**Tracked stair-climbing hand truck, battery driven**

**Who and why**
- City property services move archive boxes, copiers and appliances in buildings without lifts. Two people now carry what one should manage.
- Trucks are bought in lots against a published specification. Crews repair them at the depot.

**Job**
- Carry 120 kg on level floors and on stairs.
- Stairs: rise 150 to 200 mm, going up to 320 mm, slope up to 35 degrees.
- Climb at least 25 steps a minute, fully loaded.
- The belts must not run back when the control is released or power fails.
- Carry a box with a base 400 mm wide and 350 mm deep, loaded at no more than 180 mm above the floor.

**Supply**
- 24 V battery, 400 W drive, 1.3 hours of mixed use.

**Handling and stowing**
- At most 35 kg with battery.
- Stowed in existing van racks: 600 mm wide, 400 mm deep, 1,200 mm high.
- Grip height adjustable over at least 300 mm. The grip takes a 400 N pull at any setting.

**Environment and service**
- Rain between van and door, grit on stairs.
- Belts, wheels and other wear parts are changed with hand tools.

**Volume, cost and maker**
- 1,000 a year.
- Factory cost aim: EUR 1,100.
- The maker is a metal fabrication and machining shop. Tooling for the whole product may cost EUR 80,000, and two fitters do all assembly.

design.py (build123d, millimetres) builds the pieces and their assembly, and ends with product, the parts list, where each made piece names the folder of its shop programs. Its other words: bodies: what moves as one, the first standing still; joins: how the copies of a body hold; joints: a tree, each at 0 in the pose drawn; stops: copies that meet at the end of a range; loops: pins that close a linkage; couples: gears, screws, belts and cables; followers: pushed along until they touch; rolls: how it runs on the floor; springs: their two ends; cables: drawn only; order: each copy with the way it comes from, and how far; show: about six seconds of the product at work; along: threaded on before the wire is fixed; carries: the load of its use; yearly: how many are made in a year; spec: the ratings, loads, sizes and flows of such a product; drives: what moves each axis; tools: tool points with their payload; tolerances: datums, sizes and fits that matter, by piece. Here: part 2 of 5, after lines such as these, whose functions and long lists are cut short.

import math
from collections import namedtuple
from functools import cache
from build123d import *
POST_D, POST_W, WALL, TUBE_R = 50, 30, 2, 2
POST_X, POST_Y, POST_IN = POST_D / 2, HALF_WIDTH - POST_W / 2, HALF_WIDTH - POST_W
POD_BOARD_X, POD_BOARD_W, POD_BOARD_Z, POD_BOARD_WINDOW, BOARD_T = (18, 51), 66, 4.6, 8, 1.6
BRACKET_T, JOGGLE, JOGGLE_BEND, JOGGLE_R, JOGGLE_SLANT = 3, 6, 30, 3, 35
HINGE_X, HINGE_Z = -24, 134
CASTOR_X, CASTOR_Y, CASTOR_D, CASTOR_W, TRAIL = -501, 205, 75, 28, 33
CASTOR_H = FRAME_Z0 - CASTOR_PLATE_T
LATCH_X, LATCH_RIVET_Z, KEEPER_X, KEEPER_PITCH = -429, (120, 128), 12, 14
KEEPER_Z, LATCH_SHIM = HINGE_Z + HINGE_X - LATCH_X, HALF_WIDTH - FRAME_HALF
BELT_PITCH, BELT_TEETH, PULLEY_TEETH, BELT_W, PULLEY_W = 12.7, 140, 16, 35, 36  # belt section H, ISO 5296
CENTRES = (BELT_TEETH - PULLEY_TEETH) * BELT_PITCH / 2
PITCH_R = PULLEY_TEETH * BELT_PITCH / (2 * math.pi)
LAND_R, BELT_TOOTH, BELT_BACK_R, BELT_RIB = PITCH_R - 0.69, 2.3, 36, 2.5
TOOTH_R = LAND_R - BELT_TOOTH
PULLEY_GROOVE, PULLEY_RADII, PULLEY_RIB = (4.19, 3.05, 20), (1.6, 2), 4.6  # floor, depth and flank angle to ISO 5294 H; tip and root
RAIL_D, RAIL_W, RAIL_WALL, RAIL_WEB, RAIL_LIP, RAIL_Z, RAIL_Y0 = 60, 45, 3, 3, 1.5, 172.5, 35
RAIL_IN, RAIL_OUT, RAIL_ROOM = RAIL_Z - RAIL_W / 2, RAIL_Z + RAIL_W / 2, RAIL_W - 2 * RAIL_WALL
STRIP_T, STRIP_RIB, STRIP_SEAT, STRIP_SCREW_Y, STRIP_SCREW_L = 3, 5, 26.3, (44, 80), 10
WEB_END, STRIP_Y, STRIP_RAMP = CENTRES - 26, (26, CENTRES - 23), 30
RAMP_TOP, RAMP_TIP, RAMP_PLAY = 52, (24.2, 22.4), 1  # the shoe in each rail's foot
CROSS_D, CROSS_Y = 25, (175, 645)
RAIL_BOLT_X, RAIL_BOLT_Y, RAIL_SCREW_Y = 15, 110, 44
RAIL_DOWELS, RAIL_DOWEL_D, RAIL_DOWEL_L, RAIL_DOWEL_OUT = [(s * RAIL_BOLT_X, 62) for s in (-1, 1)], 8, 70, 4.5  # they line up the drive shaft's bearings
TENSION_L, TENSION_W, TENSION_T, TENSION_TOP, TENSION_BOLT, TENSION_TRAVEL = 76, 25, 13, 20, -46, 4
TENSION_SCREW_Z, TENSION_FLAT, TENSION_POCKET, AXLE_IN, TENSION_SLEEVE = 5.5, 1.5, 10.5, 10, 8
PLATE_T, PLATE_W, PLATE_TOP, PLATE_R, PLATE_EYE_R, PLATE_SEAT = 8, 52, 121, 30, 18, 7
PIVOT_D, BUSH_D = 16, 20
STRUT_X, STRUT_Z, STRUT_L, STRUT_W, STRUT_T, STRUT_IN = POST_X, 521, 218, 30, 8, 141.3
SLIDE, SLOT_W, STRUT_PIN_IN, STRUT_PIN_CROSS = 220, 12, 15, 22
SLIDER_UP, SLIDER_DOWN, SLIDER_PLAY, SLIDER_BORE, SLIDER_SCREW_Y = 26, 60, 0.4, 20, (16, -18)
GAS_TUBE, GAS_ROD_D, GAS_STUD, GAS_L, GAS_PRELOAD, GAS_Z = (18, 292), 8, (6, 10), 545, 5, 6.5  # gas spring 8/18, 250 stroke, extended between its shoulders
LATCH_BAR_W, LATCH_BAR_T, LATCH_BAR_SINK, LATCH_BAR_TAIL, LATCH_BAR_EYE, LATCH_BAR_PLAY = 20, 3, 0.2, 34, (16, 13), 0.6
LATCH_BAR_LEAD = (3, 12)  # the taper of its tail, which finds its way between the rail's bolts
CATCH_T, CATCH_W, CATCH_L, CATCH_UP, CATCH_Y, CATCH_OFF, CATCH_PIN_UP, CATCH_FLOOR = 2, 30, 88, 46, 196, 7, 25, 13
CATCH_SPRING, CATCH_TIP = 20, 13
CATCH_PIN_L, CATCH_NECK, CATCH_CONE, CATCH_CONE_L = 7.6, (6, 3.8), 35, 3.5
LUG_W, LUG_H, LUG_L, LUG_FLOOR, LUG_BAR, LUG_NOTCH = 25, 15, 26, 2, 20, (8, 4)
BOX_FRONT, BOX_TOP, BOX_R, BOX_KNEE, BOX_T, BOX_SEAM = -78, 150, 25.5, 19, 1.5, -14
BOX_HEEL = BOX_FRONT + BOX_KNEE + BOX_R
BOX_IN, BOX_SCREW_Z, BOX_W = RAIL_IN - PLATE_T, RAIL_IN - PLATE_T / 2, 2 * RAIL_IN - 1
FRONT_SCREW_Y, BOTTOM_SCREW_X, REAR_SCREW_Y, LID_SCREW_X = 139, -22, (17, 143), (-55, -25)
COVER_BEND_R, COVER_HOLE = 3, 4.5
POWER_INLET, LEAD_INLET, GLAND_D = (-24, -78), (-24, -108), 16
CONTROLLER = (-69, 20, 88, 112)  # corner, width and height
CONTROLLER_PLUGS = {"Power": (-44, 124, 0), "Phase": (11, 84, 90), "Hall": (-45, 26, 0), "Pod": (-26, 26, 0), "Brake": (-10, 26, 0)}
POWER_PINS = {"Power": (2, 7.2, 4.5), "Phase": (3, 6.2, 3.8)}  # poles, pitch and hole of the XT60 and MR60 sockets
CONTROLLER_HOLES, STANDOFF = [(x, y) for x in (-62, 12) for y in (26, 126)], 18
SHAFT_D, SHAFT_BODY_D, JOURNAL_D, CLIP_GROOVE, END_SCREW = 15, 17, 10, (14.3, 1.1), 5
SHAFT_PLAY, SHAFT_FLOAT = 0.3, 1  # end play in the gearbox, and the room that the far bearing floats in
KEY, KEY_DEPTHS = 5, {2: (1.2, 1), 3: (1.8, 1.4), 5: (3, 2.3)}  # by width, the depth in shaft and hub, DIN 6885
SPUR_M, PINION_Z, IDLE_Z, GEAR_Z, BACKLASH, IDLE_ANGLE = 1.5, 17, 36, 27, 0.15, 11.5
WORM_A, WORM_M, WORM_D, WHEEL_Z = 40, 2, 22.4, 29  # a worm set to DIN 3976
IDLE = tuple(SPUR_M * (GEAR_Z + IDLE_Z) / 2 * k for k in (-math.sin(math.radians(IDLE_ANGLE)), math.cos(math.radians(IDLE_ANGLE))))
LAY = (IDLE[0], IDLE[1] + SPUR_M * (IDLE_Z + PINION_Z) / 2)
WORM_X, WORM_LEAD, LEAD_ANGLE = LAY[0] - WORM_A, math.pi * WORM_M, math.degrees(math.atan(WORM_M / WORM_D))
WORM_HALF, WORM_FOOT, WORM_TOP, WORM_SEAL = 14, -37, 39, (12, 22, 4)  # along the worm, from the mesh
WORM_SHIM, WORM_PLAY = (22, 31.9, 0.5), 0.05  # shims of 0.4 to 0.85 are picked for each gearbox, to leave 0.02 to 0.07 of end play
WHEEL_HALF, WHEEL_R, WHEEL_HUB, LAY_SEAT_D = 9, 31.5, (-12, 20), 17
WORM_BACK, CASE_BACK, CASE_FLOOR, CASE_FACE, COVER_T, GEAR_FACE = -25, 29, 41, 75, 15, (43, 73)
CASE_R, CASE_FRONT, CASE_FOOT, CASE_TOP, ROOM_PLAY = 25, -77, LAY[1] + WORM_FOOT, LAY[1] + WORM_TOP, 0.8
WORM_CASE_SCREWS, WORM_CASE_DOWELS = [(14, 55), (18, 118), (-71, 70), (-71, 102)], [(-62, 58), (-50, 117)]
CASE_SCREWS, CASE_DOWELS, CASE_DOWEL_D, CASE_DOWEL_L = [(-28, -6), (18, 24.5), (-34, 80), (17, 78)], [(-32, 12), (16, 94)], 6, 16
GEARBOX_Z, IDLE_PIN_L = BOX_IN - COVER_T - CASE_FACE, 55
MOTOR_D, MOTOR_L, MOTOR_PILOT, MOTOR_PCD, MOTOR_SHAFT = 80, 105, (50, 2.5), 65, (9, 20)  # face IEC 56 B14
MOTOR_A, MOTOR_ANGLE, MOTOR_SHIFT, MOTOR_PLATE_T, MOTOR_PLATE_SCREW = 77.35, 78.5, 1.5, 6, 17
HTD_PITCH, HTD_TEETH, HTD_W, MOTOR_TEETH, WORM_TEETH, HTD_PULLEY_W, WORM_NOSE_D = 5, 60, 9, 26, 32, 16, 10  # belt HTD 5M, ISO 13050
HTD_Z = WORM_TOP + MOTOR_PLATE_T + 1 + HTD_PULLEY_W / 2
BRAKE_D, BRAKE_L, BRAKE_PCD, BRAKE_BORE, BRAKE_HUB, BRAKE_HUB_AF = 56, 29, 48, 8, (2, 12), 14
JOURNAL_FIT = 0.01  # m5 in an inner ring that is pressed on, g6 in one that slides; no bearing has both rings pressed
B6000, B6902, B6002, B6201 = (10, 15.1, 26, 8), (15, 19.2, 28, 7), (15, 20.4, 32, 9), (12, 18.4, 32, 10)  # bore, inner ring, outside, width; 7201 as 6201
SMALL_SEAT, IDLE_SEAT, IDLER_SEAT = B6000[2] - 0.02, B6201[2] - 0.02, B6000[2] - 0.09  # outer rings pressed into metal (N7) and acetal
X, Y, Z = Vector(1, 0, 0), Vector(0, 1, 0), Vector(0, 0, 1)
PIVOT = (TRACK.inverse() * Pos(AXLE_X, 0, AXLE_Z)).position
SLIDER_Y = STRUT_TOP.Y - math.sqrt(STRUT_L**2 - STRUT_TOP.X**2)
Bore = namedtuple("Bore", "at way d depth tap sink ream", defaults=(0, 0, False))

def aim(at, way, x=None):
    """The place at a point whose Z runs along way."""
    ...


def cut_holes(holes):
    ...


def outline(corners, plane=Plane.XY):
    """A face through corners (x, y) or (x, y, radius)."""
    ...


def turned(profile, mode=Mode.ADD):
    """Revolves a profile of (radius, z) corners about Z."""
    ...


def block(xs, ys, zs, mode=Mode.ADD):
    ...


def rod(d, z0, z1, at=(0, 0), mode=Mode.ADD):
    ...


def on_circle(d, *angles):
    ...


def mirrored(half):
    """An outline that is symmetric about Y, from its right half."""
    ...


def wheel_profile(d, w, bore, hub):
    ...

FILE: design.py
def make_castor_fork():
    hub, half = CASTOR_D / 2 - CASTOR_H, CASTOR_W / 2 + 5
    with BuildPart() as fork:
        with BuildSketch(Plane.XY.offset(-10)):
            add(outline([(-27, -half - 3, half + 2), (TRAIL + 9, -half - 3), (TRAIL + 9, half + 3), (-27, half + 3, half + 2)]))
        extrude(amount=hub - 4)
        fillet(fork.edges().group_by(Axis.Z)[-1], 2.5)
        extrude(outline([(-29, -10), (-29, -20, 6), (TRAIL + 10, hub - 31, 11), (TRAIL + 8, -16, 3), (22, -10)], Plane.XZ), 40, both=True, mode=Mode.INTERSECT)
        extrude(outline([(-24, -half, half - 1), (TRAIL + 20, -half), (TRAIL + 20, half), (-24, half, half - 1)], Plane.XY.offset(-18)), hub - 20, mode=Mode.SUBTRACT)
        turned([(0, -8), (26, -8), (28.5, -11, 2), (28.5, -17, 2), (12, -19), (0, -19)])
    with BuildPart() as drilled:
        add(fork.part)
        cut_holes([Bore((TRAIL, -30, hub), Y, 8, 60), Bore((0, 0, -8), -Z, 12, 11)])
    return drilled.part


def make_castor_axle():
    out = CASTOR_W / 2 + 8
    with BuildPart() as axle:
        rod(8, -out - 5, out + 9)
        for z, high in ((out, 6.5), (-out - 5, 5)):
            with BuildSketch(Plane.XY.offset(z)):
                RegularPolygon(6.5, 6, major_radius=False)
            extrude(amount=high)
    return axle.part


def make_castor_wheel():
    with BuildPart() as wheel:
        turned(wheel_profile(CASTOR_D, CASTOR_W, 8.1, CASTOR_W + 9.4))
    return wheel.part


# Above the platform's middle and off the latch's foot. Shut, the bail is drawn 0.5 tight and its line passes 1 mm under the lever's pivot.
LEVER_AT, BAIL_AT, BAIL_L = (18, 4.5), (8, 4), 18.5


def latch_foot(thickness):
    extrude(outline(mirrored([(6.7, -18, 6), (6.7, 20)])), thickness)
    for z in LATCH_RIVET_Z:
        rod(3.1, 0, thickness, (0, z - HINGE_Z), Mode.SUBTRACT)


def make_latch_shim():  # it brings the latch level with its keeper on the post
    with BuildPart() as shim:
        latch_foot(LATCH_SHIM)
    return shim.part


def make_latch_base():  # Y up, Z outward
    with BuildPart() as base:
        latch_foot(1)
        for s in (-1, 1):
            extrude(outline([(13, 1), (20, 1), (21, 7.5, 2.5), (15, 7.5, 2)], Plane.YZ.offset(s * 5.7)), s * 1)
            with Locations((s * 6.4, *LEVER_AT)):
                Cylinder(1.4, 1.6, rotation=(0, 90, 0))
    return base.part


def make_latch_lever():
    with BuildPart() as lever:
        extrude(outline([(-20, 5), (-13, 2.8), (-1, 2.8), (2, 1), (12, 1), (15, 1.5), (21, 1.5, 2.9), (21, 7.5, 2.9), (10, 8.6, 20), (-13, 4, 8), (-20, 6)], Plane.YZ), 5.5, both=True)
        extrude(outline(mirrored([(5.6, -20, 5.4), (5.6, 22)])), 10, mode=Mode.INTERSECT)
        cut_holes([Bore((-8, *BAIL_AT), X, 2.1, 16)])
    return lever.part


def make_latch_bail():
    with BuildPart() as bail:
        with BuildLine() as wire:
            FilletPolyline((-3, 0), (-9, 0), (-8, -BAIL_L), (8, -BAIL_L), (9, 0), (3, 0), radius=1.4)
        with BuildSketch(Plane.YZ.offset(-3)):
            Circle(1)
        sweep(path=wire.wire())
    return bail.part


def make_latch_keeper():  # X to the rear, Y up, Z outward
    with BuildPart() as keeper:
        with BuildSketch():
            Ellipse(6.5, 14.5)
        extrude(amount=1)
        extrude(outline([(-4, 0), (-4, 1), (-10, 1, 1), (-10, 4, 1), (-7, 4), (-7, 5), (-11, 5, 2), (-11, 0, 2)], Plane.XZ), 6, both=True)
        with Locations((0, KEEPER_PITCH / 2, 1), (0, -KEEPER_PITCH / 2, 1)):
            Hole(3.1 / 2)
    return keeper.part


# ================================================================ Track frame
def rail_section():
    """The extrusion, across X and Z: a box with a dovetailed bed for a slide strip at front and rear."""
    d, w, room = RAIL_D / 2, RAIL_W / 2, RAIL_ROOM / 2
    half = [(d, -w, 1), (d, RAIL_LIP - room), (d - 1, RAIL_LIP - room), (STRIP_SEAT, -room), (STRIP_SEAT, room), (d - 1, room - RAIL_LIP), (d, room - RAIL_LIP), (d, w, 1)]
    return mirrored(half), mirrored([(STRIP_SEAT - RAIL_WEB, -room), (STRIP_SEAT - RAIL_WEB, room)])


CATCH_PIN_Y = CATCH_Y + CATCH_PIN_UP
RAIL_FIXINGS = [(s * RAIL_BOLT_X, y, d) for s in (-1, 1) for y, d in ((RAIL_BOLT_Y, 8.5), (RAIL_SCREW_Y, 6.6))]
RAIL_HOLES = [Bore((x, y, -RAIL_W / 2), Z, d, RAIL_W) for x, y, d in RAIL_FIXINGS + [(0, CENTRES + TENSION_BOLT, TENSION_SLEEVE + 0.1)]]
RAIL_HOLES += [Bore((0, y, -RAIL_W / 2), Z, 5, RAIL_WALL) for y in CROSS_Y]  # vents for welding
CATCH_HOLE = Bore((0, CATCH_PIN_Y + 2, -RAIL_W / 2), Z, 15, RAIL_WALL)
RAIL_BED_HOLES = [Bore((s * STRIP_SEAT, y, 0), X * -s, 4, RAIL_WEB, RAIL_WEB) for s in (-1, 1) for y in STRIP_SCREW_Y]
RAIL_DOWEL_HOLES = [Bore((*p, RAIL_W / 2), -Z, RAIL_DOWEL_D - 0.02, RAIL_W, ream=True) for p in RAIL_DOWELS]  # reamed in line through the welded frame, for a press fit
AXLE_SLOT = (JOURNAL_D + 0.2, JOURNAL_D + 0.2 + 2 * TENSION_TRAVEL)
FORK_R = 6.5


def make_rail():
    skin, room = rail_section()
    top = CENTRES + RAIL_D / 2
    with BuildPart() as rail:
        extrude(outline(skin, Plane.XZ.offset(-RAIL_Y0)), top - RAIL_Y0, dir=Y)
        extrude(outline(room, Plane.XZ), top, dir=Y, mode=Mode.SUBTRACT)
        extrude(outline(mirrored([(RAIL_D / 2 + 0.1, 0), (RAIL_D / 2 + 0.1, top, RAIL_D / 2)])), RAIL_W, both=True, mode=Mode.INTERSECT)
        extrude(outline([(WEB_END, -RAIL_ROOM / 2, FORK_R), (top + 9, -RAIL_ROOM / 2), (top + 9, RAIL_ROOM / 2), (WEB_END, RAIL_ROOM / 2, FORK_R)], Plane.YZ), RAIL_D, both=True, mode=Mode.SUBTRACT)
        with BuildSketch(Plane((0, CENTRES, 0))):
            SlotOverall(AXLE_SLOT[1], AXLE_SLOT[0], rotation=90)
        extrude(amount=RAIL_W, both=True, mode=Mode.SUBTRACT)
        with BuildSketch(Plane((0, SLIDER_Y + SLIDE / 2, -RAIL_W / 2))):
            SlotCenterToCenter(SLIDE, SLOT_W, rotation=90)
        extrude(amount=RAIL_WALL, mode=Mode.SUBTRACT)
        cut_holes(RAIL_HOLES + RAIL_BED_HOLES + RAIL_DOWEL_HOLES + [CATCH_HOLE])
    return rail.part


def make_cross_tube(length=2 * RAIL_IN):
    with BuildPart() as tube:
        Cylinder(CROSS_D / 2, length)
        Cylinder(CROSS_D / 2 - WALL, length, mode=Mode.SUBTRACT)
    return tube.part


STRIP_SECTION = [(x, s * z) for s in (-1, 1) for x, z in ((0, RAIL_ROOM / 2 - 0.3), (STRIP_T, RAIL_ROOM / 2 - 2), (STRIP_T, STRIP_RIB / 2), (STRIP_T + 2, STRIP_RIB / 2 - 0.3))[::-s]]
# The dovetail holds the strip down. Two headless screws peg it lengthwise in the lane of its rib, under the belt's groove, where no tooth runs.
STRIP_HOLES = [Bore((STRIP_T + 2, y, 0), -X, 4.1, STRIP_T + 2, sink=8) for y in STRIP_SCREW_Y]


def make_slide_strip():  # both ends are ramps, up which the loaded belt's teeth ride
    (y0, y1), high = STRIP_Y, 2 * STRIP_T
    run = high / math.tan(math.radians(STRIP_RAMP))
    with BuildPart() as strip:
        extrude(outline(STRIP_SECTION, Plane.XZ.offset(-y0)), y1 - y0, dir=Y)
        extrude(outline([(0, y0), (high, y0 + run), (high, y1 - run), (0, y1)]), RAIL_W, both=True, mode=Mode.INTERSECT)
        cut_holes(STRIP_HOLES)
    return strip.part


RAMP_HALF, RAMP_W = STRIP_SEAT - RAIL_WEB - 0.3, RAIL_ROOM - 0.6
RAMP_GROOVE = (LATCH_BAR_W + 1, LATCH_BAR_T + 4)  # the latch bar's tail lies in it
RAMP_HOLES = [Bore((s * RAIL_BOLT_X, RAIL_SCREW_Y, RAMP_W / 2), -Z, 6.2, RAMP_W) for s in (-1, 1)]
RAMP_EDGE_HOLES = [Bore((s * RAMP_HALF, STRIP_SCREW_Y[0], 0), X * -s, 4.2, RAMP_HALF - RAIL_BOLT_X) for s in (-1, 1)] + [Bore((0, RAMP_TOP, GAS_Z), -Y, GAS_STUD[0], 14, 12)]  # strip screws, gas spring


def make_ramp_shoe():  # it bears the strips' lower ends and the gas spring, and carries the strips' ramps on to the pulley
    horn = [(RAMP_HALF, RAMP_TOP, 3), (RAMP_HALF, RAIL_Y0 - 3, 6.5), (STRIP_SEAT, STRIP_Y[0] + 2.7), (STRIP_SEAT, STRIP_Y[0]), RAMP_TIP, (RAMP_TIP[0] - 2, RAMP_TIP[1])]
    with BuildPart() as shoe:
        extrude(outline(mirrored(horn)), RAMP_W / 2, both=True)
        Cylinder(LAND_R + RAMP_PLAY, RAMP_W, mode=Mode.SUBTRACT)
        block((-RAMP_GROOVE[0] / 2, RAMP_GROOVE[0] / 2), (0, RAMP_TOP), (-RAMP_W / 2, RAMP_GROOVE[1] - RAMP_W / 2), Mode.SUBTRACT)
        cut_holes(RAMP_HOLES + RAMP_EDGE_HOLES)
    return shoe.part


def belt_point(s, r):
    """The point s along the pitch line, up the rear run from the drive shaft, at r from the line of centres."""
    wrap = math.pi * PITCH_R
    back, s = divmod(s % (2 * (CENTRES + wrap)), CENTRES + wrap)
    turn = max(s - CENTRES, 0) / PITCH_R
    x, y = r * math.cos(turn), min(s, CENTRES) + r * math.sin(turn)
    return (-x, CENTRES - y) if back else (x, y)


def make_belt():
    def toothed(base, tip, root_half, tip_half):
        return outline([belt_point(k * BELT_PITCH + u, r) for k in range(BELT_TEETH) for u, r in ((-root_half, base), (-tip_half, tip), (tip_half, tip), (root_half, base))])

    with BuildPart() as belt:
        extrude(toothed(BELT_BACK_R, BELT_BACK_R + BELT_RIB, 2.6, 1.5), BELT_W / 2, both=True)
        extrude(toothed(LAND_R + 0.35, TOOTH_R, 3.05, 2.2), BELT_W / 2, both=True, mode=Mode.SUBTRACT)
        with BuildSketch(Plane((0, CENTRES / 2, 0))):  # the guide groove
            SlotCenterToCenter(CENTRES, 2 * LAND_R + 0.2, rotation=90)
        extrude(amount=STRIP_RIB / 2 + 0.5, both=True, mode=Mode.SUBTRACT)
    return belt.part


def pulley_section():
    # Sixteen grooves of section H; their roots are as round as the cutter
    floor, depth, flank = PULLEY_GROOVE
    mouth = floor / 2 + (depth + 1) * math.tan(math.radians(flank))
    groove = outline([(LAND_R + 1, mouth), (LAND_R - depth, floor / 2, PULLEY_RADII[1]), (LAND_R - depth, -floor / 2, PULLEY_RADII[1]), (LAND_R + 1, -mouth)])
    with BuildSketch() as section:
        Circle(LAND_R)
        with PolarLocations(0, PULLEY_TEETH):
            add(groove, mode=Mode.SUBTRACT)
        fillet([v for v in section.vertices() if math.hypot(v.X, v.Y) > LAND_R - 0.01], PULLEY_RADII[0])
    return section.sketch


def keyway(d, z0, z1, width=KEY):
    """Cuts a hub's keyway to DIN 6885 toward +X."""
    block((0, d / 2 + KEY_DEPTHS[width][1]), (-width / 2, width / 2), (z0, z1), Mode.SUBTRACT)


def key_floor(d, z, width=KEY):
    return Pos(d / 2 - KEY_DEPTHS[width][0], 0, z)


def key_seat(d, z, length, width=KEY):
    """Cuts a shaft's keyway to DIN 6885 on its +X side."""
    with BuildSketch(Plane(key_floor(d, z, width).position, x_dir=Z, z_dir=X)) as seat:
        SlotOverall(length, width)
    extrude(seat.sketch, width, mode=Mode.SUBTRACT)


def bore_profile(d, z0, z1, lead=0.5):
    return [(d / 2 + lead, z1), (d / 2, z1 - lead), (d / 2, z0 + lead), (d / 2 + lead, z0)]


def make_drive_pulley():  # the rib between its two rows of teeth runs in the belt's groove
    h = PULLEY_W / 2
    with BuildPart() as pulley:
        extrude(pulley_section(), h, both=True)
        Cylinder(LAND_R, PULLEY_RIB)
        turned([(0, h), *bore_profile(SHAFT_D, -h, h), (0, -h)], Mode.SUBTRACT)
        keyway(SHAFT_D, -h, h)
    return pulley.part


IDLER_HALF = [(TOOTH_R - 0.55, PULLEY_W / 2), (TOOTH_R - 0.05, PULLEY_W / 2 - 0.5), (TOOTH_R - 0.05, STRIP_RIB / 2), (LAND_R - 0.3, STRIP_RIB / 2 - 0.4)]
IDLER_BORE = [(IDLER_SEAT / 2 + 0.5, PULLEY_W / 2), (IDLER_SEAT / 2, PULLEY_W / 2 - 0.5), (IDLER_SEAT / 2, PULLEY_W / 2 - B6000[3]), (11, PULLEY_W / 2 - B6000[3])]


def make_idler():
    half = IDLER_BORE[::-1] + IDLER_HALF
    with BuildPart() as idler:
        turned(half + [(r, -z) for r, z in half[::-1]])
    return idler.part


AXLE_HALF = RAIL_W / 2 + AXLE_IN
IDLER_AXLE = [(0, AXLE_HALF), (4.5, AXLE_HALF), (4.99, AXLE_HALF - 0.5), (4.99, 0.5 - AXLE_HALF), (4.5, -AXLE_HALF), (0, -AXLE_HALF)]
IDLER_AXLE_HOLES = [Bore((0, JOURNAL_D / 2, s * (RAIL_W / 2 + TENSION_SCREW_Z)), -Y, 5, JOURNAL_D, JOURNAL_D) for s in (-1, 1)]


def make_idler_axle():
    with BuildPart() as axle:
        turned(IDLER_AXLE)
        cut_holes(IDLER_AXLE_HOLES)
    return axle.part


TENSION_SEAT, TENSION_SINK = TENSION_TOP - TENSION_FLAT, 5.5


def tensioner_holes(outer):
    holes = [Bore((0, TENSION_SEAT, TENSION_SCREW_Z), -Y, 5.5, TENSION_SEAT - AXLE_SLOT[1] / 2 + 3)]
    at = (0, TENSION_BOLT, TENSION_T)
    return holes + ([Bore(at, -Z, 5.5, TENSION_T), Bore(at, -Z, 10, TENSION_SINK)] if outer else [Bore(at, -Z, 5, TENSION_T, TENSION_T)])


def make_tensioner(outer):
    """Holds the idler axle's end in a hidden slot; the screw from above draws it up."""
    with BuildPart() as tensioner:
        with BuildSketch():
            with Locations((0, TENSION_TOP - TENSION_L / 2)):
                SlotOverall(TENSION_L, TENSION_W, rotation=90)
            with Locations((0, TENSION_SEAT + 5)):
                Rectangle(TENSION_W, 10, mode=Mode.SUBTRACT)
        extrude(amount=TENSION_T)
        chamfer(tensioner.edges().group_by(Axis.Z)[-1], 0.4)
        with BuildSketch():
            SlotOverall(AXLE_SLOT[1], AXLE_SLOT[0], rotation=90)
        extrude(amount=TENSION_POCKET, mode=Mode.SUBTRACT)
        cut_holes(tensioner_holes(outer))
    return tensioner.part


def make_outer_tensioner():
    return make_tensioner(True)


def make_inner_tensioner():
    return make_tensioner(False)


def outer_plate_face(hand):
    """hand: 1 on the near rail, -1 on the far one."""
    eye = Vector(hand * PIVOT.X, PIVOT.Y)
    way, splay = eye.normalized(), math.degrees(math.acos((PLATE_R - PLATE_EYE_R) / eye.length))
    normals = [way.rotate(Axis.Z, s * splay) for s in (-1, 1)]
    with BuildSketch() as face:
        add(outline(mirrored([(PLATE_W / 2, 0), (PLATE_W / 2, PLATE_TOP, 6)])))
        Circle(PLATE_R)
        add(outline([tuple(p)[:2] for p in (normals[0] * PLATE_R, eye + normals[0] * PLATE_EYE_R, eye + normals[1] * PLATE_EYE_R, normals[1] * PLATE_R)]))
        with Locations(eye):
            Circle(PLATE_EYE_R)
        fillet([v for v in face.vertices() if abs(abs(v.X) - PLATE_W / 2) < 0.01 and 5 < v.Y < PLATE_R], 8)
    return face.sketch


def outer_plate_holes(hand):
    holes = [Bore((x, y, PLATE_T), -Z, d, PLATE_T, sink=13.5 * (y == RAIL_SCREW_Y)) for x, y, d in RAIL_FIXINGS]
    holes += [Bore((*p, 0), Z, RAIL_DOWEL_D + 0.02, RAIL_DOWEL_OUT + 0.5, ream=True) for p in RAIL_DOWELS]
    return holes + [Bore((0, 0, 0), Z, SMALL_SEAT, PLATE_SEAT, sink=B6000[2] + 0.8), Bore((0, 0, 0), Z, 22, PLATE_T), Bore((hand * PIVOT.X, PIVOT.Y, 0), Z, BUSH_D, PLATE_T, ream=True)]


def make_outer_plate(hand):
    with BuildPart() as plate:
        extrude(outer_plate_face(hand), PLATE_T)
        cut_holes(outer_plate_holes(hand))
    return plate.part


def make_near_pivot_plate():
    return make_outer_plate(1)


def make_far_pivot_plate():
    return make_outer_plate(-1)


PIVOT_GAP = POST_IN - BRACKET_T - RAIL_OUT - PLATE_T
PIVOT_L, PIVOT_HEAD, PIVOT_AF = PIVOT_GAP + PLATE_T + 0.8, 6, 22

PIVOT_BUSH = [(PIVOT_D / 2 + 0.1, -PLATE_T + 0.2), (BUSH_D / 2 - 0.5, -PLATE_T + 0.2), (BUSH_D / 2 + 0.03, -PLATE_T + 1.2), (BUSH_D / 2 + 0.03, 0), (15, 0), (15, PIVOT_GAP - 0.7), (PIVOT_D / 2 + 0.1, PIVOT_GAP - 0.7)]
PIVOT_PIN = [(PIVOT_D / 2 - 0.5, 0), (PIVOT_D / 2, -0.5), (PIVOT_D / 2, -PIVOT_L)]


def make_pivot_bush():
    with BuildPart() as bush:
        turned(PIVOT_BUSH)
    return bush.part


def make_pivot_pin():  # it is also the axle bolt's nut
    with BuildPart() as pin:
        turned([(0, 0), *PIVOT_PIN, (0, -PIVOT_L)])
        with BuildSketch(Plane.XY.offset(-PIVOT_L)):
            RegularPolygon(PIVOT_AF / 2, 6, major_radius=False)
        extrude(amount=-PIVOT_HEAD)
        rod(10, -PIVOT_L - PIVOT_HEAD, 0, mode=Mode.SUBTRACT)
    return pin.part


STRUT_HOLES = [Bore((0, 0, STRUT_T), -Z, 12.3, STRUT_T), Bore((0, -STRUT_L, STRUT_T), -Z, CROSS_D - 2 * WALL, STRUT_T, ream=True)]


def strut_face():
    with BuildSketch() as face:
        with Locations((0, -STRUT_L / 2)):
            SlotCenterToCenter(STRUT_L, STRUT_W, rotation=90)
    return face.sketch


def make_strut():
    with BuildPart() as strut:
        extrude(strut_face(), STRUT_T)
        cut_holes(STRUT_HOLES)
    return strut.part


STRUT_OUT = STRUT_IN + STRUT_T
STRUT_NOSE, STRUT_PIN_R, STRUT_PIN_L = RAIL_IN + RAIL_WALL + STRUT_PIN_IN - STRUT_OUT, CROSS_D / 2 - WALL - 0.15, 32
KEYHOLE_Z, KEYHOLE_D, KEYHOLE_W, STRUT_SCREW_X = STRUT_OUT - STRUT_PIN_CROSS, 7.3, 4.5, -9.6


def keyholes():
    """A screw, half in, slides each pin out along the slot; tightened, its head sits in the round end and locks the pin."""
    with BuildSketch() as holes:
        for s in (-1, 1):
            SlotCenterPoint((s * (KEYHOLE_Z - STRUT_NOSE / 2), 0), (s * KEYHOLE_Z, 0), KEYHOLE_W)
            with Locations((s * KEYHOLE_Z, 0)):
                Circle(KEYHOLE_D / 2)
    return holes.sketch


def make_strut_crossbar():
    with BuildPart() as bar:
        add(make_cross_tube(2 * STRUT_IN))
        extrude(aim((0, 0, 0), -X, Z) * keyholes(), CROSS_D, mode=Mode.SUBTRACT)
    return bar.part


STRUT_PIN = [(0, STRUT_NOSE), (SLOT_W / 2 - 1.1, STRUT_NOSE), (SLOT_W / 2 - 0.15, STRUT_NOSE - 1), (SLOT_W / 2 - 0.15, 0), (STRUT_PIN_R, 0), (STRUT_PIN_R, 1 - STRUT_PIN_L), (STRUT_PIN_R - 1, -STRUT_PIN_L), (0, -STRUT_PIN_L)]
STRUT_PIN_HOLES = [Bore((-STRUT_PIN_R, 0, -STRUT_PIN_CROSS), X, 7.5, STRUT_PIN_R + STRUT_SCREW_X), Bore((STRUT_SCREW_X, 0, -STRUT_PIN_CROSS), X, 4, 15, 12)]


def make_strut_pin():
    with BuildPart() as pin:
        turned(STRUT_PIN)
        cut_holes(STRUT_PIN_HOLES)
    return pin.part


SLIDER_HALF, SLIDER_W = STRIP_SEAT - RAIL_WEB - SLIDER_PLAY, RAIL_ROOM / 2 - SLIDER_PLAY
SLIDER_GROOVE = (LATCH_BAR_W + 0.4, LATCH_BAR_T + LATCH_BAR_SINK)
LATCH_BAR_Z = SLIDER_GROOVE[1] - SLIDER_W  # the face on which the bar lies in the slider
SLIDER_HOLES = [Bore((0, 0, -SLIDER_W), Z, SLOT_W, SLIDER_W + 2), Bore((0, CATCH_PIN_Y + 1 - SLIDER_Y, LATCH_BAR_Z), Z, 16, 3)]  # strut pin, and room for the catch pin's tip
SLIDER_HOLES += [Bore((0, y, LATCH_BAR_Z), Z, 4, 16, 12) for y in SLIDER_SCREW_Y] + [Bore((0, SLIDER_UP, GAS_Z), -Y, SLIDER_BORE, SLIDER_UP + SLIDER_DOWN)]  # the gas spring passes through


def make_slider():
    with BuildPart() as slider:
        block((-SLIDER_HALF, SLIDER_HALF), (-SLIDER_DOWN, SLIDER_UP), (-SLIDER_W, SLIDER_W))
        chamfer(slider.edges().filter_by(Axis.Z), 1)
        block((-SLIDER_GROOVE[0] / 2, SLIDER_GROOVE[0] / 2), (-SLIDER_DOWN, SLIDER_UP), (-SLIDER_W, LATCH_BAR_Z), Mode.SUBTRACT)
        cut_holes(SLIDER_HOLES)
    return slider.part


GAS_TOP = RAMP_TOP + GAS_L - GAS_PRELOAD - SLIDE  # folded; open, the piston stands in the oil at the end of its stroke
LATCH_BAR_TIP = GAS_Z + LATCH_BAR_W / 2
EYE_FOOT = CATCH_PIN_Y - LATCH_BAR_PLAY - CATCH_NECK[0] / 2 - (RAIL_W / 2 + LATCH_BAR_Z - CATCH_NECK[1]) * math.tan(math.radians(CATCH_CONE))
LATCH_BAR_HOLES = [Bore((0, SLIDER_Y + y, LATCH_BAR_Z - LATCH_BAR_T), Z, 4.5, LATCH_BAR_T, sink=9.2) for y in SLIDER_SCREW_Y]


def latch_bar_openings():
    """The tail's tapers, the eye for the catch pin and the hole for the strut pin."""
    edge, (across, up) = LATCH_BAR_W / 2, LATCH_BAR_LEAD
    with BuildSketch() as openings:
        for s in (-1, 1):
            add(outline([(s * (edge - across), LATCH_BAR_TAIL), (s * edge, LATCH_BAR_TAIL), (s * edge, LATCH_BAR_TAIL + up)]))
        with Locations((0, EYE_FOOT + LATCH_BAR_EYE[0] / 2)):
            SlotOverall(*LATCH_BAR_EYE, rotation=90)
        with Locations((0, SLIDER_Y)):
            Circle(SLOT_W / 2 + 0.25)
    return openings.sketch


def make_latch_bar():
    # The gas spring pushes under its head. Folded, the catch pin stands in its eye; open, the same pin drops under its tail, and keeps the struts 20 mm past dead centre
    t, face = LATCH_BAR_T, LATCH_BAR_Z
    side = [(LATCH_BAR_TAIL, face), (GAS_TOP, face, t), (GAS_TOP, LATCH_BAR_TIP), (GAS_TOP + t, LATCH_BAR_TIP), (GAS_TOP + t, face - t, 2 * t), (LATCH_BAR_TAIL, face - t)]
    with BuildPart() as bar:
        extrude(outline(side, Plane.YZ), LATCH_BAR_W / 2, both=True)
        extrude(Pos(0, 0, face) * latch_bar_openings(), -t, mode=Mode.SUBTRACT)
        cut_holes(LATCH_BAR_HOLES + [Bore((0, GAS_TOP, GAS_Z), Y, GAS_STUD[0] + 0.6, t)])
    return bar.part


def gas_stud():
    d, length = GAS_STUD
    return [(0, -length), (d / 2 - 0.6, -length), (d / 2, 0.6 - length), (d / 2, 0)]


def make_gas_spring_tube():  # from its shoulder
    r, bore, length = GAS_TUBE[0] / 2, GAS_ROD_D / 2 + 0.05, GAS_TUBE[1]
    with BuildPart() as tube:
        turned(gas_stud() + [(r, 0, 2), (r, length, 2), (bore, length), (bore, 8), (0, 8)])
    return tube.part


def make_gas_spring_rod():  # from its shoulder
    with BuildPart() as piston_rod:
        turned(gas_stud() + [(GAS_ROD_D / 2, 0), (GAS_ROD_D / 2, GAS_TUBE[1] - 10), (0, GAS_TUBE[1] - 10)])
    return piston_rod.part


LUG_HOLES = [Bore((-LUG_W / 2, 0, -CATCH_OFF), X, 5.2, LUG_W), Bore((0, LUG_H / 2, -CATCH_SPRING), -Y, 9, LUG_H - LUG_FLOOR)]  # pivot, spring


LUG_FOOT, LUG_SADDLE = LUG_H / 2 - LUG_BAR, (0, CROSS_Y[0] - CATCH_Y)


def make_catch_lug():
    """It sits on the lower cross tube and is welded along both sides of its saddle, after the tube's own seam, which its notch clears."""
    with BuildPart() as lug:
        block((-LUG_W / 2, LUG_W / 2), (LUG_FOOT, LUG_H / 2), (-LUG_L, 0))
        rod(CROSS_D, -LUG_L, 0, LUG_SADDLE, Mode.SUBTRACT)
        block((-LUG_W / 2, LUG_W / 2), (LUG_FOOT, LUG_FOOT + LUG_NOTCH[0]), (-LUG_NOTCH[1], 0), Mode.SUBTRACT)
        cut_holes(LUG_HOLES)
    return lug.part


# The catch pedal lies with X along it from the pivot toward the rail, Z up.
CATCH_CHEEK = [(2, 0), (2, -4), (5.5, -7), (5.5, -CATCH_FLOOR + CATCH_T - 5.5, 5), (-6, -CATCH_FLOOR + CATCH_T - 5.5, 6), (-24, -8, 6), (-55, -7, 2), (-55, 0)]  # down from its bend
CATCH_HALF = CATCH_W / 2 - 2 * CATCH_T
CATCH_HOLES = [Bore((CATCH_OFF - CATCH_T, 0, CATCH_PIN_UP), X, 4.2, CATCH_T), Bore((0, -CATCH_W / 2, 0), Y, 5.3, CATCH_W)]


def make_catch_pedal():
    t, floor, back = CATCH_T, CATCH_FLOOR, CATCH_OFF
    with BuildPart() as pedal:
        section = [(-CATCH_L, floor), (back, floor, 2 * t), (back, CATCH_UP, 2 * t), (back - CATCH_TIP, CATCH_UP), (back - CATCH_TIP, CATCH_UP - t), (back - t, CATCH_UP - t, t), (back - t, floor + t, t), (-CATCH_L, floor + t)]
        extrude(outline(section, Plane.XZ), CATCH_HALF, both=True)
        fillet(pedal.edges().filter_by(Axis.Z).group_by(Axis.X)[0], 8)
        for s in (-1, 1):
            bend = [(CATCH_HALF, floor), (CATCH_HALF + t, floor, t), (CATCH_HALF + t, floor - t), (CATCH_W / 2, floor - t), (CATCH_W / 2, floor + t, 2 * t), (CATCH_HALF, floor + t)]
            extrude(outline([(s * c[0], *c[1:]) for c in bend], Plane.YZ.offset(CATCH_CHEEK[-1][0])), CATCH_CHEEK[0][0] - CATCH_CHEEK[-1][0])
            extrude(outline([(c[0], floor - t + c[1], *c[2:]) for c in CATCH_CHEEK], Plane.XZ.offset(s * (CATCH_W / 2 - t))), s * t)
        cut_holes(CATCH_HOLES)
    return pedal.part


CATCH_PIN_R = (CATCH_NECK[0] / 2, CATCH_NECK[0] / 2 + CATCH_CONE_L * math.tan(math.radians(CATCH_CONE)))
CATCH_PIN = [(CATCH_PIN_R[0], 0), (CATCH_PIN_R[0], CATCH_NECK[1]), (CATCH_PIN_R[1], CATCH_NECK[1] + CATCH_CONE_L), (CATCH_PIN_R[1], CATCH_PIN_L)]


def make_catch_pin():  # from below and from above, the latch bar's push on its cone draws it in, so only the pedal frees it
    with BuildPart() as pin:
        turned([(2, 0), *CATCH_PIN, (2, CATCH_PIN_L)])
    return pin.part


# ================================================================ Drive box
SIDE_PLATE = [(BOX_FRONT, BOX_TOP), (BOX_FRONT, BOX_KNEE, 3), (BOX_HEEL, -BOX_R, 3), (BOX_R, -BOX_R, BOX_R), (BOX_R, BOX_TOP)]
COVER_SCREWS = [((BOX_FRONT, FRONT_SCREW_Y), -X), ((BOTTOM_SCREW_X, -BOX_R), -Y)] + [((BOX_R, y), X) for y in REAR_SCREW_Y] + [((x, BOX_TOP), Y) for x in LID_SCREW_X]
SIDE_PLATE_HOLES = [Bore((*p, PLATE_T / 2), -way, 4, 11, 8) for p, way in COVER_SCREWS] + [Bore((s * RAIL_BOLT_X, RAIL_SCREW_Y, PLATE_T), -Z, 6, PLATE_T, PLATE_T) for s in (-1, 1)]
FAR_PLATE_SEAT = [Bore((0, 0, PLATE_T), -Z, B6902[2], B6902[3], sink=B6902[2] + 0.8), Bore((0, 0, PLATE_T), -Z, 22, PLATE_T)] + [Bore((*p, PLATE_T), -Z, RAIL_DOWEL_D + 0.02, PLATE_T, ream=True) for p in RAIL_DOWELS]
FAR_PLATE_HOLES = [Bore((*p, PLATE_T), -Z, 3, PLATE_T, PLATE_T) for p in CONTROLLER_HOLES]
NEAR_PLATE_HOLES = [Bore((*p, PLATE_T), -Z, 5.5, PLATE_T, sink=11.4) for p in CASE_SCREWS]


def side_plate_face(near):
    passages = [(0, 0, SHAFT_D + 2)] + [(*p, RAIL_DOWEL_D + 1) for p in RAIL_DOWELS]
    with BuildSketch() as face:
        add(outline(SIDE_PLATE))
        for x, y, d in [f for f in RAIL_FIXINGS if f[1] == RAIL_BOLT_Y] + passages * near:
            with Locations((x, y)):
                Circle(d / 2, mode=Mode.SUBTRACT)
    return face.sketch


def make_box_side_plate():
    with BuildPart() as plate:
        extrude(side_plate_face(False), PLATE_T)
        cut_holes(SIDE_PLATE_HOLES + FAR_PLATE_SEAT + FAR_PLATE_HOLES)
    return plate.part


def make_gearbox_side_plate():  # the gearbox lies flat on it, and sheds its heat through it into rail and covers
    with BuildPart() as plate:
        extrude(side_plate_face(True), PLATE_T)
        cut_holes(SIDE_PLATE_HOLES + NEAR_PLATE_HOLES)
    return plate.part


def cover_holes(screws):
    cut_holes([Bore((*p, s * BOX_SCREW_Z), way, COVER_HOLE, BOX_T) for p, way in screws for s in (-1, 1)])


def make_front_cover():
    t, skew, r = BOX_T, BOX_T * math.tan(math.radians(22.5)), COVER_BEND_R
    inside = [(BOX_FRONT, BOX_TOP), (BOX_FRONT, BOX_KNEE, r), (BOX_HEEL, -BOX_R, r), (BOX_SEAM - 0.25, -BOX_R)]
    outside = [(BOX_SEAM - 0.25, -BOX_R - t), (BOX_HEEL - skew, -BOX_R - t, r + t), (BOX_FRONT - t, BOX_KNEE - skew, r + t), (BOX_FRONT - t, BOX_TOP)]
    with BuildPart() as cover:
        extrude(outline(inside + outside), BOX_W / 2, both=True)
        cover_holes(COVER_SCREWS[:2])
    return cover.part


def make_rear_cover():  # the slit between the two covers lies at the box's foot, and drains it
    out = BOX_R + BOX_T
    with BuildPart() as cover:
        extrude(outline([(BOX_SEAM + 0.25, -BOX_R), (BOX_R, -BOX_R, BOX_R), (BOX_R, BOX_TOP), (out, BOX_TOP), (out, -out, out), (BOX_SEAM + 0.25, -out)]), BOX_W / 2, both=True)
        cover_holes(COVER_SCREWS[2:4])
    return cover.part


def make_box_lid():  # Y to the far side
    with BuildPart() as lid:
        with BuildSketch():
            with Locations(((BOX_FRONT + BOX_R) / 2, 0)):
                RectangleRounded(BOX_R - BOX_FRONT + 2 * BOX_T, BOX_W, 1.5)
            with Locations(*[(x, s * BOX_SCREW_Z) for x in LID_SCREW_X for s in (-1, 1)]):
                Circle(COVER_HOLE / 2, mode=Mode.SUBTRACT)
            with Locations(*[(x, -z) for x, z in (POWER_INLET, LEAD_INLET)]):
                Circle(GLAND_D / 2 + 0.1, mode=Mode.SUBTRACT)
        extrude(amount=BOX_T)
    return lid.part


def make_controller_board():
    x, y, w, h = CONTROLLER
    with BuildPart() as board:
        extrude(outline([(x, y, 3), (x + w, y, 3), (x + w, y + h, 3), (x, y + h, 3)]), BOARD_T)
        with Locations(*[(*p, BOARD_T) for p in CONTROLLER_HOLES]):
            Hole(1.6)
        for name, (poles, pitch, hole) in POWER_PINS.items():
            with Locations(Pos(*CONTROLLER_PLUGS[name][:2], BOARD_T) * Rot(0, 0, CONTROLLER_PLUGS[name][2])), GridLocations(pitch, 0, poles, 1):
                Hole(hole / 2)
    return board.part


# ================================================================ Gearbox, all of it
def gear_face(m, z, shift=0, tip=None):
    """Involute teeth of 20 degrees, the first on +X."""
    pitch, base, root, tip = m * z / 2, m * z / 2 * math.cos(math.radians(20)), m * (z / 2 + shift - 1.25), tip or m * (z / 2 + shift + 1)
    involute = lambda r: math.tan(math.acos(min(base / r, 1))) - math.acos(min(base / r, 1))
    half = lambda r: (math.pi * m / 2 + 2 * shift * m * math.tan(math.radians(20)) - BACKLASH) / (2 * pitch) + involute(pitch) - involute(r)
    polar = lambda r, a: Vector(r * math.cos(a), r * math.sin(a))
    start, edges = max(base, root + 0.3 * m), []
    for k in range(z):
        a, step = 2 * math.pi * k / z, 2 * math.pi / z
        foot = half(start) + 0.18 * m / root
        for s in (-1, 1):
            edges.append(Edge.make_line(polar(root, a + s * foot), polar(start, a + s * half(start))))
            edges.append(Edge.make_three_point_arc(*[polar(r, a + s * half(r)) for r in (start, (start + tip) / 2, tip)]))
        edges.append(Edge.make_three_point_arc(polar(tip, a - half(tip)), polar(tip, a), polar(tip, a + half(tip))))
        edges.append(Edge.make_line(polar(root, a + foot), polar(root, a + step - foot)))
    face = Face(Wire(edges))
    return face if face.normal_at().Z > 0 else -face


# The gearbox's two bearings and the far side plate's are pressed on to ground seats. Shoulder and circlip locate the shaft in the gearbox; it floats in the three bearings outside.
SHAFT_SHOULDER, SHAFT_END = RAIL_OUT + PLATE_SEAT - B6000[3] - 1.2, RAIL_OUT + PLATE_T
SHAFT_R, SHAFT_SEAT_R, JOURNAL_R, LAY_JOURNAL_R = (SHAFT_D - JOURNAL_FIT) / 2, (SHAFT_D + JOURNAL_FIT) / 2, (JOURNAL_D - JOURNAL_FIT) / 2, (B6201[0] + JOURNAL_FIT) / 2
SHAFT_SEATS = [(SHAFT_FLOAT - BOX_IN, SHAFT_FLOAT - BOX_IN - B6902[3]), (GEARBOX_Z + CASE_FLOOR - B6002[3], GEARBOX_Z + CASE_FACE + B6002[3])]  # far and near, from the body outward
CLIP_Z = [s * (RAIL_Z + k * (PULLEY_W + CLIP_GROOVE[1]) / 2) for s in (-1, 1) for k in (-1, 1)] + [SHAFT_SEATS[1][1] + CLIP_GROOVE[1] / 2]
SHAFT_KEYS = [(-RAIL_Z, 28), (RAIL_Z, 28), (GEARBOX_Z + sum(GEAR_FACE) / 2, 32)]
SHAFT_HOLES = [Bore((0, 0, s * SHAFT_END), Z * -s, END_SCREW, 13, 10.5) for s in (-1, 1)]


def shaft_end(seat):
    """The profile from one end to the body: journal, pulley seat, bearing seat and shoulder."""
    s, (shoulder, start) = math.copysign(1, seat[0]), map(abs, seat)
    journal = [(0, SHAFT_END), (JOURNAL_R - 0.5, SHAFT_END), (JOURNAL_R, SHAFT_END - 0.5), (JOURNAL_R, SHAFT_SHOULDER), (SHAFT_R - 0.4, SHAFT_SHOULDER), (SHAFT_R, SHAFT_SHOULDER - 0.4)]
    return [(r, s * z) for r, z in journal + [(SHAFT_R, start + 0.5), (SHAFT_SEAT_R, start), (SHAFT_SEAT_R, shoulder), (SHAFT_BODY_D / 2, shoulder)]]


def make_drive_shaft():
    with BuildPart() as shaft:
        turned(shaft_end(SHAFT_SEATS[1]) + shaft_end(SHAFT_SEATS[0])[::-1])
        for z in CLIP_Z:  # grooves to DIN 471
            turned([(r, z + s * CLIP_GROOVE[1] / 2) for r, s in ((CLIP_GROOVE[0] / 2, -1), (SHAFT_D, -1), (SHAFT_D, 1), (CLIP_GROOVE[0] / 2, 1))], Mode.SUBTRACT)
        for z, length in SHAFT_KEYS:
            key_seat(SHAFT_D, z, length)
        cut_holes(SHAFT_HOLES)
    return shaft.part


def spur_teeth(teeth):
    extrude(Pos(0, 0, GEAR_FACE[0]) * gear_face(SPUR_M, teeth), GEAR_FACE[1] - GEAR_FACE[0])


GEAR_HUB_D, GEAR_HUB = 24, (CASE_FLOOR + 0.05, CASE_FACE - 0.05)


def make_output_gear():
    with BuildPart() as gear:
        spur_teeth(GEAR_Z)
        rod(GEAR_HUB_D, *GEAR_HUB)
        turned([(0, GEAR_HUB[1]), *bore_profile(SHAFT_D, *GEAR_HUB, 0.3), (0, GEAR_HUB[0])], Mode.SUBTRACT)
        keyway(SHAFT_D, *GEAR_HUB)
    return gear.part


def idle_seat(face, way):
    """A bearing seat of the idle gear, from a face inward."""
    floor = face + way * B6201[3]
    return [(IDLE_SEAT / 2 + 0.5, face), (IDLE_SEAT / 2, face + way * 0.5), (IDLE_SEAT / 2, floor), (IDLE_SEAT / 2 - 2.5, floor)]


def make_idle_gear():
    with BuildPart() as gear:
        spur_teeth(IDLE_Z)
        turned([(0, GEAR_FACE[1]), *idle_seat(GEAR_FACE[1], -1), *idle_seat(GEAR_FACE[0], 1)[::-1], (0, GEAR_FACE[0])], Mode.SUBTRACT)
    return gear.part


LAY_SEAT_R, LAY_NECK_R, LAY_KEY, LAY_PLAY = LAY_SEAT_D / 2 + 0.015, 10.5, (sum(WHEEL_HUB) / 2, 28), 0.2
LAY_BEARINGS = (WHEEL_HUB[0] - B6201[3], CASE_FACE)


def pinion_profile(tip):
    j, z0, z1, seat = LAY_JOURNAL_R, LAY_BEARINGS[0], CASE_FACE + B6201[3], LAY_SEAT_R
    return [(0, z1), (j - 0.5, z1), (j, z1 - 0.5), (j, CASE_FACE), (8.5, CASE_FACE), (8.5, GEAR_FACE[1]), (tip, GEAR_FACE[1]), (tip, GEAR_FACE[0]), (LAY_NECK_R, GEAR_FACE[0]), (LAY_NECK_R, WHEEL_HUB[1]),
            (seat, WHEEL_HUB[1]), (seat, WHEEL_HUB[0] + 0.5), (seat - 0.5, WHEEL_HUB[0]), (j, WHEEL_HUB[0]), (j, z0 + 0.5), (j - 0.5, z0), (0, z0)]


def make_pinion_shaft():
    with BuildPart() as shaft:
        turned(pinion_profile(LAY_NECK_R - 1))
        spur_teeth(PINION_Z)
        key_seat(LAY_SEAT_D, *LAY_KEY)
    return shaft.part


WHEEL_LEAD, WHEEL_SHIFT = math.pi * WORM_M * WHEEL_Z / math.tan(math.radians(LEAD_ANGLE)), (WORM_A - WORM_D / 2) / WORM_M - WHEEL_Z / 2


def make_worm_wheel():  # its flanks are hobbed to wrap the worm, and touch it along lines; only the throat of the tips is drawn
    twist, (z0, z1) = 360 * 2 * WHEEL_HALF / WHEEL_LEAD, WHEEL_HUB
    with BuildPart() as wheel:
        add(Solid.extrude_linear_with_rotation(Pos(0, 0, -WHEEL_HALF) * Rot(0, 0, -twist / 2) * gear_face(WORM_M, WHEEL_Z, WHEEL_SHIFT, WHEEL_R), (0, 0, 0), (0, 0, 2 * WHEEL_HALF), twist))
        Torus(WORM_A, WORM_D / 2 - WORM_M, mode=Mode.SUBTRACT)
        turned([(0, z0), (LAY_NECK_R, z0), (LAY_NECK_R, z0 + 1), (14, z0 + 1), (14, z1), (0, z1)])
        turned([(0, z1), *bore_profile(LAY_SEAT_D, z0, z1, 0.3), (0, z0)], Mode.SUBTRACT)
        keyway(LAY_SEAT_D, z0, z1)
    return wheel.part


WORM_TIP, WORM_ROOT = WORM_D / 2 + WORM_M, WORM_D / 2 - 1.2 * WORM_M
WORM_GAP = WORM_LEAD / 2 + BACKLASH - 2.4 * WORM_M * math.tan(math.radians(20))  # at the root
WORM_BEARINGS = (WORM_FOOT + WORM_SEAL[2] + 1, WORM_TOP - WORM_SHIM[2] - WORM_PLAY - B6201[3])  # face to face, set by the shim under the motor plate
WORM_KEYS = [(WORM_NOSE_D, HTD_Z - 1, 12, 3), (BRAKE_BORE, WORM_FOOT - sum(BRAKE_HUB) / 2, 8, 2)]  # shaft, place, length and width


def make_worm():
    """One right-hand start; a gap lies on +X at z = 0. The pulley goes on its nose, the brake on its tail."""
    j, neck, nose, tail = LAY_JOURNAL_R, WORM_ROOT - 0.3, WORM_NOSE_D / 2 - JOURNAL_FIT, (BRAKE_BORE + JOURNAL_FIT) / 2
    top, seat, low, high, foot, end = HTD_Z + 7, HTD_Z - HTD_PULLEY_W / 2, WORM_BEARINGS[0] + B6201[3], WORM_BEARINGS[1], WORM_FOOT - BRAKE_HUB[0], WORM_FOOT - BRAKE_HUB[1] - 1
    blank = [(0, top), (nose - 0.5, top), (nose, top - 0.5), (nose, seat), (j - 0.4, seat), (j, seat - 0.4), (j, high), (neck, high), (neck, WORM_HALF), (WORM_TIP, WORM_HALF), (WORM_TIP, -WORM_HALF),
             (neck, -WORM_HALF), (neck, low), (j, low), (j, foot + 1.5), (j - 0.6, foot), (tail, foot), (tail, end + 0.5), (tail - 0.5, end), (0, end)]
    wide = WORM_GAP / 2 + (WORM_TIP + 0.3 - WORM_ROOT) * math.tan(math.radians(20))
    gap = outline([(WORM_ROOT, -WORM_GAP / 2), (WORM_TIP + 0.3, -wide), (WORM_TIP + 0.3, wide), (WORM_ROOT, WORM_GAP / 2)], Plane.XZ)
    turn = Solid.sweep(gap, Wire([Edge.make_helix(WORM_LEAD, WORM_LEAD, WORM_D / 2)]), is_frenet=True)
    with BuildPart() as worm:
        add(Rot(0, 0, 40) * revolve(outline(blank, Plane.XZ), Axis.Z, mode=Mode.PRIVATE))
        for k in range(-3, 3):
            add(Pos(0, 0, k * WORM_LEAD) * turn, mode=Mode.SUBTRACT)
        for key in WORM_KEYS:
            key_seat(*key)
    return worm.part


WORM_CASE = [(CASE_FRONT, CASE_TOP, 4), (CASE_FRONT, CASE_FOOT, 4), (CASE_R, CASE_FOOT, 4), (CASE_R, CASE_TOP, 4)]
SPUR_FRONT, SPUR_TOP = -43, 107
SPUR_FOOT = [(SPUR_FRONT, 20, 10), (-29, -CASE_R, 8), (CASE_R, -CASE_R, CASE_R)]
CASE_FLANGE = [*WORM_CASE[:2], (SPUR_FRONT, CASE_FOOT, 11), *SPUR_FOOT, WORM_CASE[3]]
CASE_WALLS, COVER_OUTLINE = [[(-28, top, 8), (SPUR_FRONT, 88, 10), *SPUR_FOOT, (CASE_R, top, 6)] for top in (SPUR_TOP, RAIL_BOLT_Y + 11)]
MOTOR_PLATE_SCREWS = [(a * MOTOR_PLATE_SCREW, b * MOTOR_PLATE_SCREW) for a in (-1, 1) for b in (-1, 1)]
BRAKE_SCREWS = on_circle(BRAKE_PCD, 90, 210, 330)


def bearing_seat(at, way, size, relief, play=0):
    """An H7 seat, deeper than the bearing by its shaft's end play, and the relief behind it that keeps the inner ring free."""
    return [Bore(at, way, size[2], size[3] + play, sink=size[2] + 0.8), Bore(at, way, 25, relief)]


def dowel_holes(places, z, way, depth, play=0):
    return [Bore((*p, z), way, CASE_DOWEL_D + play, depth, ream=True) for p in places]


WORM_CASE_HOLES = bearing_seat((*LAY, WHEEL_HUB[0]), -Z, B6201, B6201[3] + 1) + dowel_holes(WORM_CASE_DOWELS, CASE_BACK, -Z, CASE_DOWEL_L / 2 + 0.5)
WORM_CASE_HOLES += [Bore((*p, CASE_BACK), -Z, 5.5, CASE_BACK - WORM_BACK) for p in WORM_CASE_SCREWS]
WORM_BORES = [Bore((WORM_X, CASE_TOP, 0), -Y, B6201[2], WORM_TOP - WORM_BEARINGS[0], sink=B6201[2] + 0.8)] + [Bore((WORM_X + x, CASE_TOP, z), -Y, 5, 12.5, 11.2) for x, z in MOTOR_PLATE_SCREWS]
WORM_BORES += [Bore((WORM_X, CASE_FOOT, 0), Y, WORM_SEAL[1], WORM_BEARINGS[0] - WORM_FOOT, sink=WORM_SEAL[1] + 0.8, ream=True)] + [Bore((WORM_X + x, CASE_FOOT, z), Y, 3, 8.5, 7) for x, z in BRAKE_SCREWS]
CASE_HOLES = bearing_seat((0, 0, CASE_FLOOR), -Z, B6002, CASE_FLOOR - CASE_BACK) + [Bore((*IDLE, CASE_FLOOR), -Z, B6201[0], CASE_FLOOR - CASE_BACK, ream=True)]
CASE_HOLES += [Bore((*p, CASE_FACE), -Z, 5, 16, 13.5) for p in CASE_SCREWS] + dowel_holes(CASE_DOWELS, CASE_FACE, -Z, CASE_DOWEL_L / 2 + 0.5)
CASE_HOLES += [Bore((*p, CASE_BACK), Z, 5, CASE_FLOOR - CASE_BACK, CASE_FLOOR - CASE_BACK) for p in WORM_CASE_SCREWS] + dowel_holes(WORM_CASE_DOWELS, CASE_FLOOR, -Z, CASE_FLOOR - CASE_BACK, 0.02)
COVER_HOLES = bearing_seat((0, 0, CASE_FACE), Z, B6002, COVER_T, SHAFT_PLAY) + bearing_seat((*LAY, CASE_FACE), Z, B6201, B6201[3] + 1, LAY_PLAY) + [Bore((*IDLE, CASE_FACE), Z, B6201[0] + 0.02, 11, ream=True)]
COVER_HOLES += [Bore((*p, CASE_FACE), Z, 5.5, COVER_T) for p in CASE_SCREWS] + dowel_holes(CASE_DOWELS, CASE_FACE, Z, COVER_T, 0.02)
COVER_HOLES += [Bore((*p, CASE_FACE), Z, RAIL_DOWEL_D + 0.02, COVER_T, ream=True) for p in RAIL_DOWELS] + [Bore((s * RAIL_BOLT_X, RAIL_BOLT_Y, CASE_FACE), Z, 8, COVER_T, COVER_T) for s in (-1, 1)]
WHEEL_ROOM, LAY_PASSAGE = WHEEL_R + ROOM_PLAY, SPUR_M * (PINION_Z + 2) + 2 * ROOM_PLAY
GEAR_ROOMS = [(p, SPUR_M * (teeth + 2) + 2 * ROOM_PLAY) for p, teeth in (((0, 0), GEAR_Z), (IDLE, IDLE_Z))]


def make_worm_case():  # packed with synthetic grease for life; its joints are closed with liquid gasket
    with BuildPart() as case:
        extrude(outline(WORM_CASE, Plane.XY.offset(WORM_BACK)), CASE_BACK - WORM_BACK)
        rod(2 * WHEEL_ROOM, WHEEL_HUB[0], CASE_BACK, LAY, Mode.SUBTRACT)
        cut_holes(WORM_CASE_HOLES + WORM_BORES)
    return case.part


def make_gear_case():  # its flange closes the worm case
    with BuildPart() as case:
        extrude(outline(CASE_FLANGE, Plane.XY.offset(CASE_BACK)), CASE_FLOOR - CASE_BACK)
        extrude(outline(CASE_WALLS, Plane.XY.offset(CASE_FLOOR)), CASE_FACE - CASE_FLOOR)
        for p, d in GEAR_ROOMS:
            rod(d, CASE_FLOOR, CASE_FACE, p, Mode.SUBTRACT)
        rod(LAY_PASSAGE, CASE_BACK, CASE_FACE, LAY, Mode.SUBTRACT)
        cut_holes(CASE_HOLES)
    return case.part


def make_gear_cover():
    with BuildPart() as cover:
        extrude(outline(COVER_OUTLINE, Plane.XY.offset(CASE_FACE)), COVER_T)
        cut_holes(COVER_HOLES)
    return cover.part


MOTOR_AT = Rot(0, 0, MOTOR_ANGLE) * Pos(MOTOR_A, 0)  # from the worm's axis; X runs along the belt

MOTOR_BOLTS = on_circle(MOTOR_PCD, 90, 270, 0, 180)  # beside, beyond and within the belt, so that a key reaches all four with the belt taut
MOTOR_PLATE_HOLES = [Bore((*p, MOTOR_PLATE_T), -Z, 5.5, MOTOR_PLATE_T, sink=11.4) for p in MOTOR_PLATE_SCREWS]


def motor_plate_face():
    half, reach, (x, y, _) = MOTOR_PLATE_SCREW + 9, MOTOR_D / 2 + 1, MOTOR_AT.position
    with BuildSketch() as face:
        add(outline([(-half, -half, 8), (half, -half, 8), (x + reach, y - 12, 40), (x + reach, y + reach, 36), (-half, y + reach, 36)]))
        Circle(B6201[1] / 2 + 2.5, mode=Mode.SUBTRACT)
        with Locations(MOTOR_AT):
            SlotCenterToCenter(2 * MOTOR_SHIFT, MOTOR_PILOT[0] + 0.4, mode=Mode.SUBTRACT)
    return face.sketch


def motor_slots():
    with BuildSketch() as slots:
        with Locations(*[MOTOR_AT * Pos(*p) for p in MOTOR_BOLTS]):
            SlotCenterToCenter(2 * MOTOR_SHIFT, 5.5)
    return slots.sketch


def make_motor_plate():  # it caps the worm's upper bearing; the motor hangs in its slots, which tension the belt
    with BuildPart() as plate:
        extrude(motor_plate_face(), MOTOR_PLATE_T)
        extrude(motor_slots(), MOTOR_PLATE_T, mode=Mode.SUBTRACT)
        cut_holes(MOTOR_PLATE_HOLES)
    return plate.part


def make_motor_stator():
    r, pilot, nose, bore = MOTOR_D / 2, MOTOR_PILOT[0] / 2, MOTOR_PILOT[1], MOTOR_SHAFT[0] / 2 + 0.1
    with BuildPart() as stator:
        turned([(bore, nose), (pilot - 0.5, nose), (pilot, nose - 0.5), (pilot, 0), (r, 0), (r, -14), (r - 0.6, -14), (r - 0.6, 24 - MOTOR_L), (r, 24 - MOTOR_L), (r, -MOTOR_L, 2), (0, -MOTOR_L),
                (0, 12 - MOTOR_L), (bore, 12 - MOTOR_L), (bore, 24 - MOTOR_L), (21.5, 24 - MOTOR_L), (21.5, -16), (bore, -16)])
        cut_holes([Bore((*p, 0), -Z, 5, 12) for p in MOTOR_BOLTS])
    return stator.part


MOTOR_KEY = (MOTOR_SHAFT[0], MOTOR_SHAFT[1] - 7, *WORM_KEYS[0][2:])


def make_motor_rotor():
    r, top = MOTOR_SHAFT[0] / 2 - JOURNAL_FIT, MOTOR_SHAFT[1]
    with BuildPart() as rotor:
        turned([(0, top), (r - 0.5, top), (r, top - 0.5), (r, -16.3), (21, -16.3), (21, 24.3 - MOTOR_L), (r, 24.3 - MOTOR_L), (r, 13 - MOTOR_L), (0, 13 - MOTOR_L)])
        key_seat(*MOTOR_KEY)
    return rotor.part


HTD_LAND, HTD_BACK, HTD_TOOTH = 0.57, 1.17, (1.5, 0.56)  # land and back from the pitch line; the tooth's radius, and its centre under the land
HTD_R = [teeth * HTD_PITCH / (2 * math.pi) for teeth in (WORM_TEETH, MOTOR_TEETH)]
HTD_SPLAY = math.asin((HTD_R[0] - HTD_R[1]) / MOTOR_A)


def set_screw_at(bore):
    return aim((0, bore / 2 - JOURNAL_FIT + 8, 0), Y)


def make_htd_pulley(teeth, bore, flanged):
    land, h = teeth * HTD_PITCH / (2 * math.pi) - HTD_LAND, HTD_PULLEY_W / 2
    with BuildPart() as pulley:
        Cylinder(land, 2 * h - 3 * flanged)
        with PolarLocations(land - HTD_TOOTH[1], teeth):
            Cylinder(HTD_TOOTH[0] + 0.15, 2 * h, mode=Mode.SUBTRACT)
        for s in (-1, 1) * flanged:
            rod(2 * land + 4, s * (h - 1.5), s * h)
        turned([(0, h), *bore_profile(bore, -h, h), (0, -h)], Mode.SUBTRACT)
        keyway(bore, -h, h, MOTOR_KEY[3])
        cut_holes([Bore((0, 0, 0), Y, 4, land)])
    return pulley.part
